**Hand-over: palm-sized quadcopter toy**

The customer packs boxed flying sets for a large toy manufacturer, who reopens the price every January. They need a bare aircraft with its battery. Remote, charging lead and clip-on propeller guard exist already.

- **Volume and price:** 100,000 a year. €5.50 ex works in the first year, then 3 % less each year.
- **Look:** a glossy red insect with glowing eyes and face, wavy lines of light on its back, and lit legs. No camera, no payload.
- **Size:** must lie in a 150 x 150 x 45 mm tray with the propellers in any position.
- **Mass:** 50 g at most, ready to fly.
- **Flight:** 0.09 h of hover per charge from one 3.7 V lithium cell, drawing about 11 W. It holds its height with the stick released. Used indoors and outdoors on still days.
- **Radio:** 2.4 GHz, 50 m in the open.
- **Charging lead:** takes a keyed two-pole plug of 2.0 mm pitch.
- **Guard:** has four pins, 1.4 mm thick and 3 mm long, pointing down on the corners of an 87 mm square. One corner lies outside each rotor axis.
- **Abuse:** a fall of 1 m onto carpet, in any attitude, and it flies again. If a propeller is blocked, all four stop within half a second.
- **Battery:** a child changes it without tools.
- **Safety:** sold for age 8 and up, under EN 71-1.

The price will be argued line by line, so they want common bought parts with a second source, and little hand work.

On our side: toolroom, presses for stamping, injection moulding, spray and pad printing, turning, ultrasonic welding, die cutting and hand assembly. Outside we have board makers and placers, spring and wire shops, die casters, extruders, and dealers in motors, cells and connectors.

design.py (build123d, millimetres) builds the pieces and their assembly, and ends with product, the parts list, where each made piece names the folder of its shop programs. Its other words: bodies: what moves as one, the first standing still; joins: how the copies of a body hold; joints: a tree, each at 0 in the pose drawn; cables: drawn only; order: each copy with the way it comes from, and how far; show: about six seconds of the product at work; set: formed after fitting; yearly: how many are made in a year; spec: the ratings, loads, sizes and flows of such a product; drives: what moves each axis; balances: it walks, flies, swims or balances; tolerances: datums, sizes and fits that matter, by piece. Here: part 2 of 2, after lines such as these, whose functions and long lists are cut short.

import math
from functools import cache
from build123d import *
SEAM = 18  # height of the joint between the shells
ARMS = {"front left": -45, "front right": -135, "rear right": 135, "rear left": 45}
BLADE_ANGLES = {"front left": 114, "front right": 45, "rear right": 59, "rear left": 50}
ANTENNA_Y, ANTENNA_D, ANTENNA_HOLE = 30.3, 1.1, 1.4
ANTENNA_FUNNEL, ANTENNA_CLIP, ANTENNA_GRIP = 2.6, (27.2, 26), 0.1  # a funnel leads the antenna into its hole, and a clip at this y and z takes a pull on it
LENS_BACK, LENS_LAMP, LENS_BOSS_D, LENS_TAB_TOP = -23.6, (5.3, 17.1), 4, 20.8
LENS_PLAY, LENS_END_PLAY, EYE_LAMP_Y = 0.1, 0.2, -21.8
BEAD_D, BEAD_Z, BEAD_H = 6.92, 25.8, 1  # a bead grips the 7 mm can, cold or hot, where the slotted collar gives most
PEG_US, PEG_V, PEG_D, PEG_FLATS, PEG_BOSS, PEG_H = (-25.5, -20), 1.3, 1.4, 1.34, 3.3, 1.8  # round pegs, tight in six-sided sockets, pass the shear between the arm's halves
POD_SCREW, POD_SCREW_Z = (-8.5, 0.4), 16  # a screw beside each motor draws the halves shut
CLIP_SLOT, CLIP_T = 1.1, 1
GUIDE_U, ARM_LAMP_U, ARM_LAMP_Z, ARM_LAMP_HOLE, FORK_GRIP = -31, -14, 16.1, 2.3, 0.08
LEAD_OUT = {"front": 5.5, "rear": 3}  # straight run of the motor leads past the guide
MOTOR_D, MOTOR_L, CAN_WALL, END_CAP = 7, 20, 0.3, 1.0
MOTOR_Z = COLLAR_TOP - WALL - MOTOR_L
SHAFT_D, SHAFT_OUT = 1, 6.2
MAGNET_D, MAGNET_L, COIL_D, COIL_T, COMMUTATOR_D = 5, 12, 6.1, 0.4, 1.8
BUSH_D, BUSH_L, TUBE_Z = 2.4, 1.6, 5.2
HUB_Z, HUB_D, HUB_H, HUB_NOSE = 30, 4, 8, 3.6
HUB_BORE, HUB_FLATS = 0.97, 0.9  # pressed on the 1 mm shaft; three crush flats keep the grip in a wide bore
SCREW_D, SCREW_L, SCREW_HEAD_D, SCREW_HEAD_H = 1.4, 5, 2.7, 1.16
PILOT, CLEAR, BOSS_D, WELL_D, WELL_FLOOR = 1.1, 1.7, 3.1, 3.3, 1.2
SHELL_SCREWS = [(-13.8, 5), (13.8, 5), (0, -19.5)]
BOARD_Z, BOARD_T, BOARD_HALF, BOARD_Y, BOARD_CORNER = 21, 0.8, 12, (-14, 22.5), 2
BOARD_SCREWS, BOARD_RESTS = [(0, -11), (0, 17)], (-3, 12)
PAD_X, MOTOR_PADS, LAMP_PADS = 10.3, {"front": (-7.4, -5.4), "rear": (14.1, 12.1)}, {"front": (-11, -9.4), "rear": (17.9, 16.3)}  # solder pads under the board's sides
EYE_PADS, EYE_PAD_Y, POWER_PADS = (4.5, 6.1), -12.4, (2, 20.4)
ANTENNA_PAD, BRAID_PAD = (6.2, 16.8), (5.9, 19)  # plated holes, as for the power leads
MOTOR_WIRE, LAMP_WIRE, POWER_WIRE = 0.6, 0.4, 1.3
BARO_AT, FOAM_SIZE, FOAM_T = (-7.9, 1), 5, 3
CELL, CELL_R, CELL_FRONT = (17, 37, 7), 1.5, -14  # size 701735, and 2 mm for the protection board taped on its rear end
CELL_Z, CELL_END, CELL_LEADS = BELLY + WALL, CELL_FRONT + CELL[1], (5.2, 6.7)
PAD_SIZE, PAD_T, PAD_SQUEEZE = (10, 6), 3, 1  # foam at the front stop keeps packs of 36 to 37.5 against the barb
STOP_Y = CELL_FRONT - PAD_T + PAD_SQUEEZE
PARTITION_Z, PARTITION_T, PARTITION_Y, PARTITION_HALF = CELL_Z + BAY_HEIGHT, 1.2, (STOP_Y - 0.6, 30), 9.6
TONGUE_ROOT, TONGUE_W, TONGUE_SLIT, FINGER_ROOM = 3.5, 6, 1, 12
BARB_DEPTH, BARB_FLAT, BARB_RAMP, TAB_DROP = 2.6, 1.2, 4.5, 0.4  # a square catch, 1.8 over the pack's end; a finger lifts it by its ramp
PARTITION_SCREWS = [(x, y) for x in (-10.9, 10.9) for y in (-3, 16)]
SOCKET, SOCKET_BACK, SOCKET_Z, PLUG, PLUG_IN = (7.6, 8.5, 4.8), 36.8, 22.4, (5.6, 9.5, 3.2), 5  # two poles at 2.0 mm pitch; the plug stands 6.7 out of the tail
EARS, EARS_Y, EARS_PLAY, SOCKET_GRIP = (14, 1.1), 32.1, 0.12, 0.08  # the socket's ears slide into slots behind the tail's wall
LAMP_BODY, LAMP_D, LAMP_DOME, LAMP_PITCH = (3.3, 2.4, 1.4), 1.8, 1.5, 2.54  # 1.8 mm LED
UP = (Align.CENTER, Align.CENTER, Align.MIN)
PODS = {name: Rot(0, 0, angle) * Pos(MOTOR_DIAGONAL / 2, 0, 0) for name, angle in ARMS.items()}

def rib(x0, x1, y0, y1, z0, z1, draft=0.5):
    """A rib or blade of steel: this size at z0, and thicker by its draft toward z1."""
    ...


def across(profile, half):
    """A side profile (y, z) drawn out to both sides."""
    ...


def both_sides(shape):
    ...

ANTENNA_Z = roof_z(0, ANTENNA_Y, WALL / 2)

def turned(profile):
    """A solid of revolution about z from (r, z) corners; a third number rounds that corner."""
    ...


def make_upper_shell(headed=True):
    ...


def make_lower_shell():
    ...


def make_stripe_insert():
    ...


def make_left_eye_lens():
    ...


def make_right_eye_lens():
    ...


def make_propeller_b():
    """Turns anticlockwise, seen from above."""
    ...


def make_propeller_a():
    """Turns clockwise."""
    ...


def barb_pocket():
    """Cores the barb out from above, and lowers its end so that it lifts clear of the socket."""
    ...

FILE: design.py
def make_battery_partition():
    """Roofs the battery's bay and latches the pack with a sprung tongue; two posts keep the power socket up in its pocket."""
    front, rear = PARTITION_Y
    top, low, tip = PARTITION_Z + PARTITION_T, PARTITION_Z - BARB_DEPTH, CELL_END + BARB_FLAT + BARB_RAMP
    gap, horn = FINGER_ROOM / 2, EARS_Y + EARS[1] / 2
    with BuildPart() as part:
        with BuildSketch(Plane.XY.offset(PARTITION_Z)):
            with Locations((0, (front + rear) / 2)):
                RectangleRounded(2 * PARTITION_HALF, rear - front, 1.5)
            with Locations((0, horn)):
                Rectangle(FINGER_ROOM + 3, 6, align=(Align.CENTER, Align.MAX))
            with Locations(*[(0, y) for x, y in PARTITION_SCREWS if x > 0]):
                SlotCenterToCenter(2 * PARTITION_SCREWS[-1][0], 4.2)
            with Locations(*PARTITION_SCREWS):
                Circle(CLEAR / 2, mode=Mode.SUBTRACT)
            with Locations((0, -9.5)):
                RectangleRounded(13, 7, 1.5, mode=Mode.SUBTRACT)
            with Locations((0, CELL_END)):
                RectangleRounded(FINGER_ROOM, 20, 1.5, align=(Align.CENTER, Align.MIN), mode=Mode.SUBTRACT)
            with Locations(*[(side * (TONGUE_W + TONGUE_SLIT) / 2, TONGUE_ROOT + 20) for side in (-1, 1)]):
                SlotOverall(40, TONGUE_SLIT, rotation=90, mode=Mode.SUBTRACT)
            with Locations((0, TONGUE_ROOT)):
                Rectangle(TONGUE_W, tip - TONGUE_ROOT, align=(Align.CENTER, Align.MIN))
        extrude(amount=PARTITION_T)
        with BuildSketch(Plane.YZ) as barb:
            Polygon((CELL_END, PARTITION_Z), (CELL_END, low), (CELL_END + BARB_FLAT, low), (tip, PARTITION_Z - TAB_DROP), (tip, PARTITION_Z), align=None)
            fillet(barb.vertices().sort_by_distance((CELL_END + BARB_FLAT, low, 0))[0], 2)
            fillet(barb.vertices().sort_by_distance((CELL_END, low, 0))[0], 0.3)
        extrude(amount=TONGUE_W / 2, both=True)
        add(barb_pocket(), mode=Mode.SUBTRACT)
        add(both_sides(rib(gap + 0.1, gap + 1.2, horn - 1.9, horn - 0.1, SOCKET_Z - SOCKET[2] / 2 - 0.1, top)))
        # the rails' ends lead the pack in
        add(across([(horn - 1.2, PARTITION_Z), (horn, PARTITION_Z + 0.5), (horn, PARTITION_Z)], PARTITION_HALF), mode=Mode.SUBTRACT)
    return part.part


def make_battery_pad():
    with BuildPart() as part:
        with BuildSketch():
            RectangleRounded(*PAD_SIZE, 0.5)
        extrude(amount=PAD_T)
    return part.part


def make_flight_board():
    front, rear = BOARD_Y
    with BuildPart() as part:
        with BuildSketch() as outline:
            with Locations((0, (front + rear) / 2)):
                Rectangle(2 * BOARD_HALF, rear - front)
            chamfer(outline.vertices(), BOARD_CORNER)
            with Locations(*BOARD_SCREWS):
                Circle(CLEAR / 2, mode=Mode.SUBTRACT)
        extrude(amount=BOARD_T)
    return part.part


def make_sensor_foam():
    with BuildPart() as part:
        with BuildSketch():
            RectangleRounded(FOAM_SIZE, FOAM_SIZE, 0.5)
        extrude(amount=FOAM_T)
    return part.part


# ================================================================ bought parts
def make_motor_can():
    """The drawn can, with the tube that carries the magnet and both bushes."""
    r, bore = MOTOR_D / 2, BUSH_D / 2
    return turned([(r - CAN_WALL, END_CAP), (r, END_CAP), (r, MOTOR_L, 0.4), (bore, MOTOR_L), (bore, TUBE_Z), (bore + CAN_WALL, TUBE_Z),
                   (bore + CAN_WALL, MOTOR_L - 0.4), (r - CAN_WALL, MOTOR_L - 0.4)])


def make_motor_magnet():
    with BuildPart() as part:
        Cylinder(MAGNET_D / 2, MAGNET_L, align=UP)
        Cylinder(BUSH_D / 2 + CAN_WALL, MAGNET_L, align=UP, mode=Mode.SUBTRACT)
    return part.part


def make_motor_bush():
    with BuildPart() as part:
        Cylinder(BUSH_D / 2, BUSH_L, align=UP)
        Cylinder(SHAFT_D / 2 + 0.02, BUSH_L, align=UP, mode=Mode.SUBTRACT)
    return part.part


def make_motor_end_cap():
    """The plastic cap with its two brushes."""
    r = MOTOR_D / 2
    with BuildPart() as part:
        add(turned([(0, 0), (r, 0, 0.2), (r, END_CAP), (r - CAN_WALL, END_CAP), (r - CAN_WALL, 3), (r - 1, 3), (r - 1, END_CAP), (0, END_CAP)]))
        with Locations((0, 0, 2.2)):
            with PolarLocations(COMMUTATOR_D / 2 + 0.12, 2):
                with Locations((0, 0.9)):
                    Box(0.2, 3.2, 0.8)
    return part.part


def make_motor_rotor():
    """The commutator and the ironless cup winding."""
    shaft, r, cup, top = SHAFT_D / 2, COIL_D / 2, TUBE_Z - 1.8, TUBE_Z + MAGNET_L + 0.5
    return turned([(shaft, 1.4), (COMMUTATOR_D / 2, 1.4), (COMMUTATOR_D / 2, cup), (r, cup), (r, top), (r - COIL_T, top),
                   (r - COIL_T, cup + 1), (1, cup + 1), (1, TUBE_Z - 0.05), (shaft, TUBE_Z - 0.05)])


def make_motor_shaft():
    foot = END_CAP + 0.05
    with BuildPart() as part:
        with Locations((0, 0, foot)):
            Cylinder(SHAFT_D / 2, MOTOR_L + SHAFT_OUT - foot, align=UP)
        chamfer(part.edges().filter_by(GeomType.CIRCLE), 0.15)
    return part.part


def make_battery():
    width, length, thick = CELL
    with BuildPart() as part:
        with BuildSketch(Plane.XZ):
            RectangleRounded(width, thick, CELL_R, align=(Align.CENTER, Align.MIN))
        extrude(amount=-length)
        fillet(part.faces().sort_by(Axis.Y)[0].edges(), 1)
    return part.part


def plug_section(grip=0.0):
    """The plug's keyed outline: a rib on top lets it go in one way only."""
    with BuildSketch(Plane.XZ) as section:
        Rectangle(PLUG[0] + grip, PLUG[2] + grip)
        with Locations((0, PLUG[2] / 2)):
            Rectangle(1.2, 0.6)
    return section.sketch


def make_power_socket():
    with BuildPart() as part:
        Box(*SOCKET, align=(Align.CENTER, Align.MAX, Align.CENTER))
        with Locations((0, EARS_Y - SOCKET_BACK, 0)):
            Box(*EARS, SOCKET[2])
        extrude(plug_section(), amount=PLUG_IN, dir=(0, -1, 0), mode=Mode.SUBTRACT)
    return part.part


def make_battery_plug():
    with BuildPart() as part:
        extrude(plug_section(0.04), amount=PLUG[1], dir=(0, 1, 0))
        chamfer(part.faces().sort_by(Axis.Y)[0].edges(), 0.2)
        with Locations((0, PLUG[1], 0)):  # ridges for the fingers
            Box(PLUG[0] + 1, 0.8, PLUG[2], align=(Align.CENTER, Align.MAX, Align.CENTER))
    return part.part


def make_lamp():
    """Its dome points down from z = 0."""
    with BuildPart() as part:
        Box(*LAMP_BODY, align=UP)
        add(turned([(0, 0), (LAMP_D / 2, 0), (LAMP_D / 2, -LAMP_DOME, 0.6), (0, -LAMP_DOME)]))
    return part.part


def make_screw():
    r = SCREW_D / 2
    with BuildPart() as part:
        add(turned([(0, -SCREW_L), (0.15, -SCREW_L), (r, 1.1 - SCREW_L), (r, 0), (SCREW_HEAD_D / 2, 0), (SCREW_HEAD_D / 2, SCREW_HEAD_H, 0.5), (0, SCREW_HEAD_H)]))
        with BuildSketch(Plane.XY.offset(SCREW_HEAD_H)):
            Rectangle(1.5, 0.35)
            Rectangle(0.35, 1.5)
        extrude(amount=-0.7, mode=Mode.SUBTRACT)
    return part.part


def rotor_place(name, z):
    return Location((PODS[name].position.X, PODS[name].position.Y, z), (0, 0, BLADE_ANGLES[name]))


CLOCKWISE, ANTICLOCKWISE = ("front left", "rear right"), ("front right", "rear left")

if __name__ == "__main__":
    screw, lamp, bush = make_screw(), make_lamp(), make_motor_bush()
    assembly = Compound(children=[
        Location() * make_upper_shell(),  # Upper shell-1
        Location() * make_lower_shell(),  # Lower shell-1
        Location() * make_stripe_insert(),  # Stripe insert-1
        Location() * make_left_eye_lens(),  # Left eye lens-1
        Location() * make_right_eye_lens(),  # Right eye lens-1
        Location() * make_battery_partition(),  # Battery partition-1
        Pos(0, 0, BOARD_Z) * make_flight_board(),  # Flight board-1
        Pos(*BARO_AT, BOARD_Z + BOARD_T) * make_sensor_foam(),  # Sensor foam-1
        *[pod * Pos(0, 0, MOTOR_Z) * make_motor_can() for pod in PODS.values()],  # Motor can
        *[pod * Pos(0, 0, MOTOR_Z) * make_motor_end_cap() for pod in PODS.values()],  # Motor end cap
        *[pod * Pos(0, 0, MOTOR_Z + TUBE_Z + 0.3) * make_motor_magnet() for pod in PODS.values()],  # Motor magnet
        *[pod * Pos(0, 0, MOTOR_Z + z) * bush for pod in PODS.values() for z in (TUBE_Z, MOTOR_L - BUSH_L)],  # Motor bush
        *[rotor_place(name, MOTOR_Z) * make_motor_rotor() for name in PODS],  # Motor rotor
        *[rotor_place(name, MOTOR_Z) * make_motor_shaft() for name in PODS],  # Motor shaft
        *[rotor_place(name, HUB_Z) * make_propeller_a() for name in CLOCKWISE],  # Propeller A
        *[rotor_place(name, HUB_Z) * make_propeller_b() for name in ANTICLOCKWISE],  # Propeller B
        *[PODS[name] * Pos(ARM_LAMP_U, 0, ARM_LAMP_Z) * lamp for name in ("front left", "front right")],  # Front lamp
        *[PODS[name] * Pos(ARM_LAMP_U, 0, ARM_LAMP_Z) * lamp for name in ("rear right", "rear left")],  # Rear lamp
        *[Location((side * LENS_LAMP[0], EYE_LAMP_Y, LENS_LAMP[1]), (-90, 0, 0)) * lamp for side in (1, -1)],  # Eye lamp
        Location((0, STOP_Y + PAD_T, CELL_Z + CELL[2] / 2), (90, 0, 0)) * make_battery_pad(),  # Battery pad-1
        Pos(0, CELL_FRONT, CELL_Z) * make_battery(),  # Battery-1
        Pos(0, SOCKET_BACK, SOCKET_Z) * make_power_socket(),  # Power socket-1
        Pos(0, SOCKET_BACK - PLUG_IN, SOCKET_Z) * make_battery_plug(),  # Battery plug-1
        *[Location((x, y, BOARD_Z), (180, 0, 0)) * screw for x, y in BOARD_SCREWS],  # Board screw
        *[Pos(x, y, PARTITION_Z + PARTITION_T) * screw for x, y in PARTITION_SCREWS],  # Partition screw
        *[Location((x, y, SEAM - WELL_FLOOR), (180, 0, 0)) * screw for x, y in SHELL_SCREWS],  # Shell screw
        *[pod * Location((*POD_SCREW, POD_SCREW_Z), (180, 0, 0)) * screw for pod in PODS.values()],  # Pod screw
    ])


# ================================================================ wiring
def lead(d, colour, points):
    """A wire through (place, direction) pairs."""
    return {"d": d, "finish": f"{colour} plastic", "through": [["frame", [round(c, 2) for c in p], [round(c, 3) for c in Vector(way).normalized()]] for p, way in points]}


def in_arm(name, points):
    return [(tuple((PODS[name] * Pos(p)).position), tuple(Vector(way).rotate(Axis.Z, ARMS[name]))) for p, way in points]


def onto_pad(name, y, d):
    """The last run of a wire, from the arm's root up to its pad."""
    sx, sy = (math.copysign(1, c) for c in tuple(PODS[name].position)[:2])
    return [((sx * PAD_X, y, BOARD_Z - d / 2), (-sx, -sy, 0.35))]


def motor_lead(name, k):
    colour = (("red", "blue") if name in CLOCKWISE else ("white", "black"))[k]
    v, z, inward = (0.23, -0.23)[k], (19.25, 18.8)[k], (-1, 0, 0)
    end, first, slot = name.split()[0], POD_SCREW[1] - (BOSS_D + CLIP_SLOT) / 2, PEG_V - (PEG_BOSS + CLIP_SLOT) / 2
    side = 1.4 * v
    run = [((-0.1, side, MOTOR_Z), (0, 0, -1)), ((-2, side, MOTOR_Z - 1.95), inward), ((-3.92, side, MOTOR_Z), (0, 0, 1)), ((-3.9, side - 0.6, 16), (0, -0.15, 1)),
           ((-6.4, first + v + 0.2, z - 0.1), (-1, -0.25, 0.15)), ((POD_SCREW[0], first + v, z), inward), ((ARM_LAMP_U, slot + v - 0.4, z), (-1, 0.08, 0)),
           ((PEG_US[1], slot + v, z), inward), ((GUIDE_U, slot + v, z), inward), ((GUIDE_U - LEAD_OUT[end], slot + v, z + 0.2), inward)]
    return lead(MOTOR_WIRE, colour, in_arm(name, run) + onto_pad(name, MOTOR_PADS[end][k], MOTOR_WIRE))


def lamp_lead(name, k):
    z, inward, u = (19.85, 19.7)[k], (-1, 0, 0), ARM_LAMP_U + (k - 0.5) * LAMP_PITCH
    v = PEG_V - (PEG_BOSS + CLIP_SLOT) / 2 + (0.22, -0.22)[k]
    run = [((u, -0.2, ARM_LAMP_Z + LAMP_BODY[2]), (0, 0, 1)), ((u - 2.3, v + 0.15, z), (-1, -0.1, 0)), ((PEG_US[1], v, z), inward), ((GUIDE_U, v, z), inward)]
    return lead(LAMP_WIRE, ("red", "yellow")[k], in_arm(name, run) + onto_pad(name, LAMP_PADS[name.split()[0]][k], LAMP_WIRE))


def eye_lead(side, k):
    x = side * (LENS_LAMP[0] + (k - 0.5) * LAMP_PITCH)
    return lead(LAMP_WIRE, ("red", "yellow")[k], [((x, EYE_LAMP_Y + LAMP_BODY[2], LENS_LAMP[1]), (0, 1, 0)), ((side * EYE_PADS[k], EYE_PAD_Y, BOARD_Z - LAMP_WIRE / 2), (0, 1, 0.2))])


def power_leads(side, colour):
    """The pack's lead leaves it beside the latch and loops up to the plug; the socket's runs to its hole in the board."""
    x, cell_z, loop_y = CELL_LEADS[side > 0], CELL_Z + CELL[2] / 2, SOCKET_BACK - PLUG_IN + PLUG[1]
    return [lead(POWER_WIRE, colour, [((x, CELL_END, cell_z), (0, 1, 0)), ((x - 1, loop_y - 4, cell_z + 0.5), (-0.15, 1, 0.15)),
                                      ((side + 2, loop_y + 3 * POWER_WIRE, SOCKET_Z - 3.5 * POWER_WIRE), (-0.4, 0, 1)), ((side, loop_y, SOCKET_Z), (0, -1, 0))]),
            lead(POWER_WIRE, colour, [((side, SOCKET_BACK - SOCKET[1], SOCKET_Z), (0, -1, 0)),
                                      ((side * POWER_PADS[0], POWER_PADS[1], BOARD_Z + BOARD_T + POWER_WIRE / 2), (side * 0.2, -1, -0.1))])]


# 1.13 mm coaxial cable; its last 31 mm, a quarter wave, wear a sleeve in place of the braid
ANTENNA = lead(ANTENNA_D, "#dcdcdc", [*[((*pad, BOARD_Z + BOARD_T + ANTENNA_D / 2), (-0.15, 1, 0)) for pad in (ANTENNA_PAD, BRAID_PAD)],
                                      ((2.8, 22.6, 24), (-1, 1, 0.6)), ((0, *ANTENNA_CLIP), (0, 1, 0.4)), ((0, ANTENNA_Y, ANTENNA_Z), (0, 0.25, 1)),
                                      ((0, 34, 33.4), (0, 1, 0.3)), ((0.4, 40, 33.9), (0.1, 1, -0.08)), ((1.9, 51, 30.8), (0.15, 1, -0.3))])

MOTOR = "coreless brushed DC motor 7 x 20, 3.7 V, 1.5 A, 1 mm shaft, sintered bushes"
PLUG_PAIR = "keyed two-pole battery connector, 2.0 mm pitch, solid pins for 9 A, 15 A in bursts"
RED, MILKY, GREY = "#8c1024 paint", "#f4eeee plastic", "#a3a39f plastic"
PROPELLERS = {name: f"Propeller {hand}-{k + 1}" for hand, names in (("A", CLOCKWISE), ("B", ANTICLOCKWISE)) for k, name in enumerate(names)}
NUMBERS = {name: k + 1 for k, name in enumerate(PODS)}
ARM_LAMPS = ["Front lamp-1", "Front lamp-2", "Rear lamp-1", "Rear lamp-2"]
PRESS_BAND = [-0.045, 0.045]
ABOVE, BELOW, BEHIND = [0, 0, 1], [0, 0, -1], [0, 1, 0]


def copies(piece, count):
    return [f"{piece}-{k + 1}" for k in range(count)]


def spin(degrees):
    return {f"{name} rotor": degrees[k] for k, name in enumerate(PODS)}


product = {
    "name": "Mini quadcopter toy drone",
    "yearly": 100000,
    # The clip-on guard, the remote and the charger are accessories, and are left out.
    "pieces": {
        "Upper shell": {"folder": "upper_shell", "material": "ABS", "finish": RED, "set": True},
        # unpigmented, translucent ABS; the face is masked from the silver and takes only the tinted lacquer, so the eyes' lamps glow through it
        "Lower shell": {"folder": "lower_shell", "material": "ABS", "finish": RED},
        "Stripe insert": {"folder": "stripe_insert", "material": "PC", "finish": MILKY},
        "Left eye lens": {"folder": "left_eye_lens", "material": "PC", "finish": MILKY},
        "Right eye lens": {"folder": "right_eye_lens", "material": "PC", "finish": MILKY},
        "Battery partition": {"folder": "battery_partition", "material": "ABS", "finish": "black plastic"},
        "Propeller A": {"folder": "propeller_a", "material": "PP", "finish": GREY},
        "Propeller B": {"folder": "propeller_b", "material": "PP", "finish": GREY},
        "Flight board": {"folder": "flight_board", "material": "FR4", "finish": "green plastic"},
        "Sensor foam": {"folder": "sensor_foam", "material": "foam", "finish": "black foam"},
        "Battery pad": {"folder": "battery_pad", "material": "foam", "finish": "black foam"},
        "Motor can": {"bought": MOTOR, "material": "steel", "finish": "nickel", "grams": 1.3},
        "Motor end cap": {"bought": MOTOR, "material": "PA6", "finish": "dark grey plastic", "grams": 0.1},
        "Motor magnet": {"bought": MOTOR, "material": "steel", "finish": "steel", "grams": 1.1},
        "Motor bush": {"bought": MOTOR, "material": "sintered bronze", "finish": "bronze", "grams": 0.05},
        "Motor rotor": {"bought": MOTOR, "material": "copper", "finish": "copper", "grams": 0.45},
        "Motor shaft": {"bought": MOTOR, "material": "steel", "finish": "steel", "grams": 0.15},
        "Front lamp": {"bought": "LED 1.8 mm, cool white, 3 V 20 mA, on leads", "finish": "#dfe6ff plastic", "grams": 0.05},
        "Rear lamp": {"bought": "LED 1.8 mm, red, 2 V 20 mA, on leads", "finish": "red plastic", "grams": 0.05},
        "Eye lamp": {"bought": "LED 1.8 mm, white, 3 V 20 mA, on leads", "finish": "white plastic", "grams": 0.05},
        # a pouch of laminated foil; its own board reads the thermistor and cuts off a short, so two poles do
        "Battery": {"bought": "lithium polymer battery 701735, 3.7 V 0.3 Ah 25C, 50C in bursts, with protection board and thermistor, 37 long overall", "finish": "aluminium", "grams": 8.7},
        "Power socket": {"bought": f"socket, with panel ears, of a {PLUG_PAIR}", "material": "PA6", "finish": "white plastic", "grams": 0.25},
        "Battery plug": {"bought": f"plug of a {PLUG_PAIR}", "material": "PA6", "finish": "white plastic", "grams": 0.15},
        "Board screw": {"bought": "TAPPING 1.4x5"},
        "Partition screw": {"bought": "TAPPING 1.4x5"},
        "Shell screw": {"bought": "TAPPING 1.4x5"},
        "Pod screw": {"bought": "TAPPING 1.4x5"},
    },
    "bodies": {"frame": ["Upper shell-1"], **{f"{name} propeller": [f"Motor rotor-{k}", f"Motor shaft-{k}", PROPELLERS[name]] for name, k in NUMBERS.items()}},
    "joins": [
        ["Upper shell-1", "Stripe insert-1", "stake"],
        ["Lower shell-1", "Upper shell-1", "snap"],
        ["Lower shell-1", "Upper shell-1", "press"],  # the arms' pegs
        ["Power socket-1", "Upper shell-1", "press"],
        *[[f"{side} eye lens-1", "Lower shell-1", "glue"] for side in ("Left", "Right")],
        ["Battery pad-1", "Lower shell-1", "glue"],
        ["Sensor foam-1", "Flight board-1", "glue"],
        ["Battery-1", "Battery partition-1", "snap"],
        ["Battery plug-1", "Power socket-1", "press"],
        *[[lamp, "Upper shell-1", "glue"] for lamp in copies("Eye lamp", 2)],
        *[[lamp, "Upper shell-1", "press"] for lamp in ARM_LAMPS],  # clipped in their forks, then shut in by the belly
        *[[f"Motor can-{k}", "Upper shell-1", "press"] for k in NUMBERS.values()],
        *[[PROPELLERS[name], f"Motor shaft-{k}", "press"] for name, k in NUMBERS.items()],
    ],
    # each axis points the way its propeller turns in flight, by the right-hand rule
    "joints": [{"name": f"{name} rotor", "type": "hinge", "on": "frame", "moves": f"{name} propeller", "at": list(rotor_place(name, HUB_Z).position),
                "axis": BELOW if name in CLOCKWISE else ABOVE} for name in PODS],
    # The motor's own ratings. Each turns one way only; under these blades it hovers near 15,000 rpm at 0.6 mN m,
    # and full throttle on a loaded cell gives about 21,000 rpm, 1.2 mN m and 21 g of thrust.
    "drives": [{"joint": f"{name} rotor", "by": [f"Motor can-{k}", f"Motor rotor-{k}"], "rated": 0.001, "peak": 0.002, "speed": 30000 * 6} for name, k in NUMBERS.items()],
    "balances": True,
    # the core pins of the two press fits are fitted to the first shots
    "tolerances": {
        "Upper shell": {"features": [{"at": [round(c, 2) for c in rotor_place(name, BEAD_Z).position], "d": BEAD_D, "size": PRESS_BAND} for name in PODS]},
        **{f"Propeller {hand}": {"features": [{"at": [0, 0, 2], "d": HUB_BORE, "size": PRESS_BAND}]} for hand in "AB"}},
    # Rails
    #   VBAT  3.7 V (3.0 to 4.2), 3 A in hover, 6.2 A at full throttle, 11 A for 0.3 s with all four motors at their peak:
    #         battery (7.5 A, 15 A in bursts), 22 AWG leads, plug and socket (9 A, 15 A in bursts), J1, board (12 A)
    #   +3V0  3.0 V, 40 mA of 300: regulator U5, for processor U1, radio U2, six-axis sensor U3 and pressure sensor U4
    # Loads
    #   motors front left, front right, rear right, rear left (1.1 ohm, 0.78 mN m/A; rated 1.5 A, peak 2.7 A): VBAT, low-side Q1 to Q4 with diodes D1 to D4, J2 to J5, 30 AWG pairs in the arms
    #   their shunts R25 to R28: U1's converter; it holds each motor to its peak, and stops all four if one stays over 2 A for 0.3 s (a blocked propeller)
    #   arm lamps D5 to D8 and eye lamps D9, D10 on thin pairs, stripe lamps D11, D12 on the board: VBAT, a resistor each, switched by Q5
    #   antenna: J6, out through the tail
    # Start and land are keys of the remote; pulling the battery's plug cuts the drives.
    "cables": [
        *[motor_lead(name, k) for name in PODS for k in (0, 1)],
        *[lamp_lead(name, k) for name in PODS for k in (0, 1)],
        *[eye_lead(side, k) for side in (1, -1) for k in (0, 1)],
        *power_leads(-1, "red"), *power_leads(1, "black"),
        ANTENNA,
    ],
    "order": [
        {"put": ["Upper shell-1"]},
        {"put": ["Stripe insert-1"], "from": BELOW, "travel": 20},
        # antenna and power leads are soldered through the board on the bench; the antenna is threaded into its funnel, aft of the board, and pressed into its clip
        {"group": "board", "steps": [{"put": ["Flight board-1"]}, {"put": ["Sensor foam-1"], "from": ABOVE, "travel": 5}]},
        {"put": ["@board"], "from": BELOW, "travel": 15},
        {"put": copies("Board screw", 2), "from": BELOW, "travel": 12},
        {"put": ["Power socket-1"], "from": BELOW, "travel": 12},
        *[{"put": [f"Motor can-{k}", f"Motor end cap-{k}", f"Motor magnet-{k}", f"Motor bush-{2 * k - 1}", f"Motor bush-{2 * k}", f"Motor rotor-{k}", f"Motor shaft-{k}"],
           "from": BELOW, "travel": 25} for k in NUMBERS.values()],
        {"put": [*ARM_LAMPS, *copies("Eye lamp", 2)], "from": BELOW, "travel": 10},
        # each motor's leads are drawn taut along its can into the arm's clips; all leads are then soldered and tried, and none crosses to the belly
        {"group": "belly", "steps": [
            {"put": ["Lower shell-1"]},
            {"put": ["Left eye lens-1", "Right eye lens-1"], "path": [[0, 5, 0], [0, 0, 12]]},
            {"put": ["Battery pad-1"], "path": [[0, 1, 0], [0, 0, 12]]},
            {"put": ["Battery partition-1"], "from": ABOVE, "travel": 12},
            {"put": copies("Partition screw", 4), "from": ABOVE, "travel": 14}]},
        {"put": ["@belly"], "from": BELOW, "travel": 22},
        {"put": [*copies("Shell screw", 3), *copies("Pod screw", 4)], "from": BELOW, "travel": 25},
        {"put": list(PROPELLERS.values()), "from": ABOVE, "travel": 10},
        {"put": ["Battery-1"], "from": BEHIND, "travel": 48},
        {"put": ["Battery plug-1"], "from": BEHIND, "travel": 10},
    ],
    "show": [
        {"light": True, "seconds": 0.5},
        {"move": spin((360, 360, 360, 360)), "seconds": 1},
        {"move": spin((1800, 1800, 1800, 1800)), "seconds": 1.5, "steady": True},
        {"move": spin((2880, 2880, 3600, 3600)), "seconds": 1.5, "steady": True},
        {"move": spin((4680, 3960, 5400, 4680)), "seconds": 1.5, "steady": True},
    ],
    "spec": {"grams": 38, "size": [None, None, 38], "volts": 3.7, "watts": 11, "run_hours": 0.09},
}
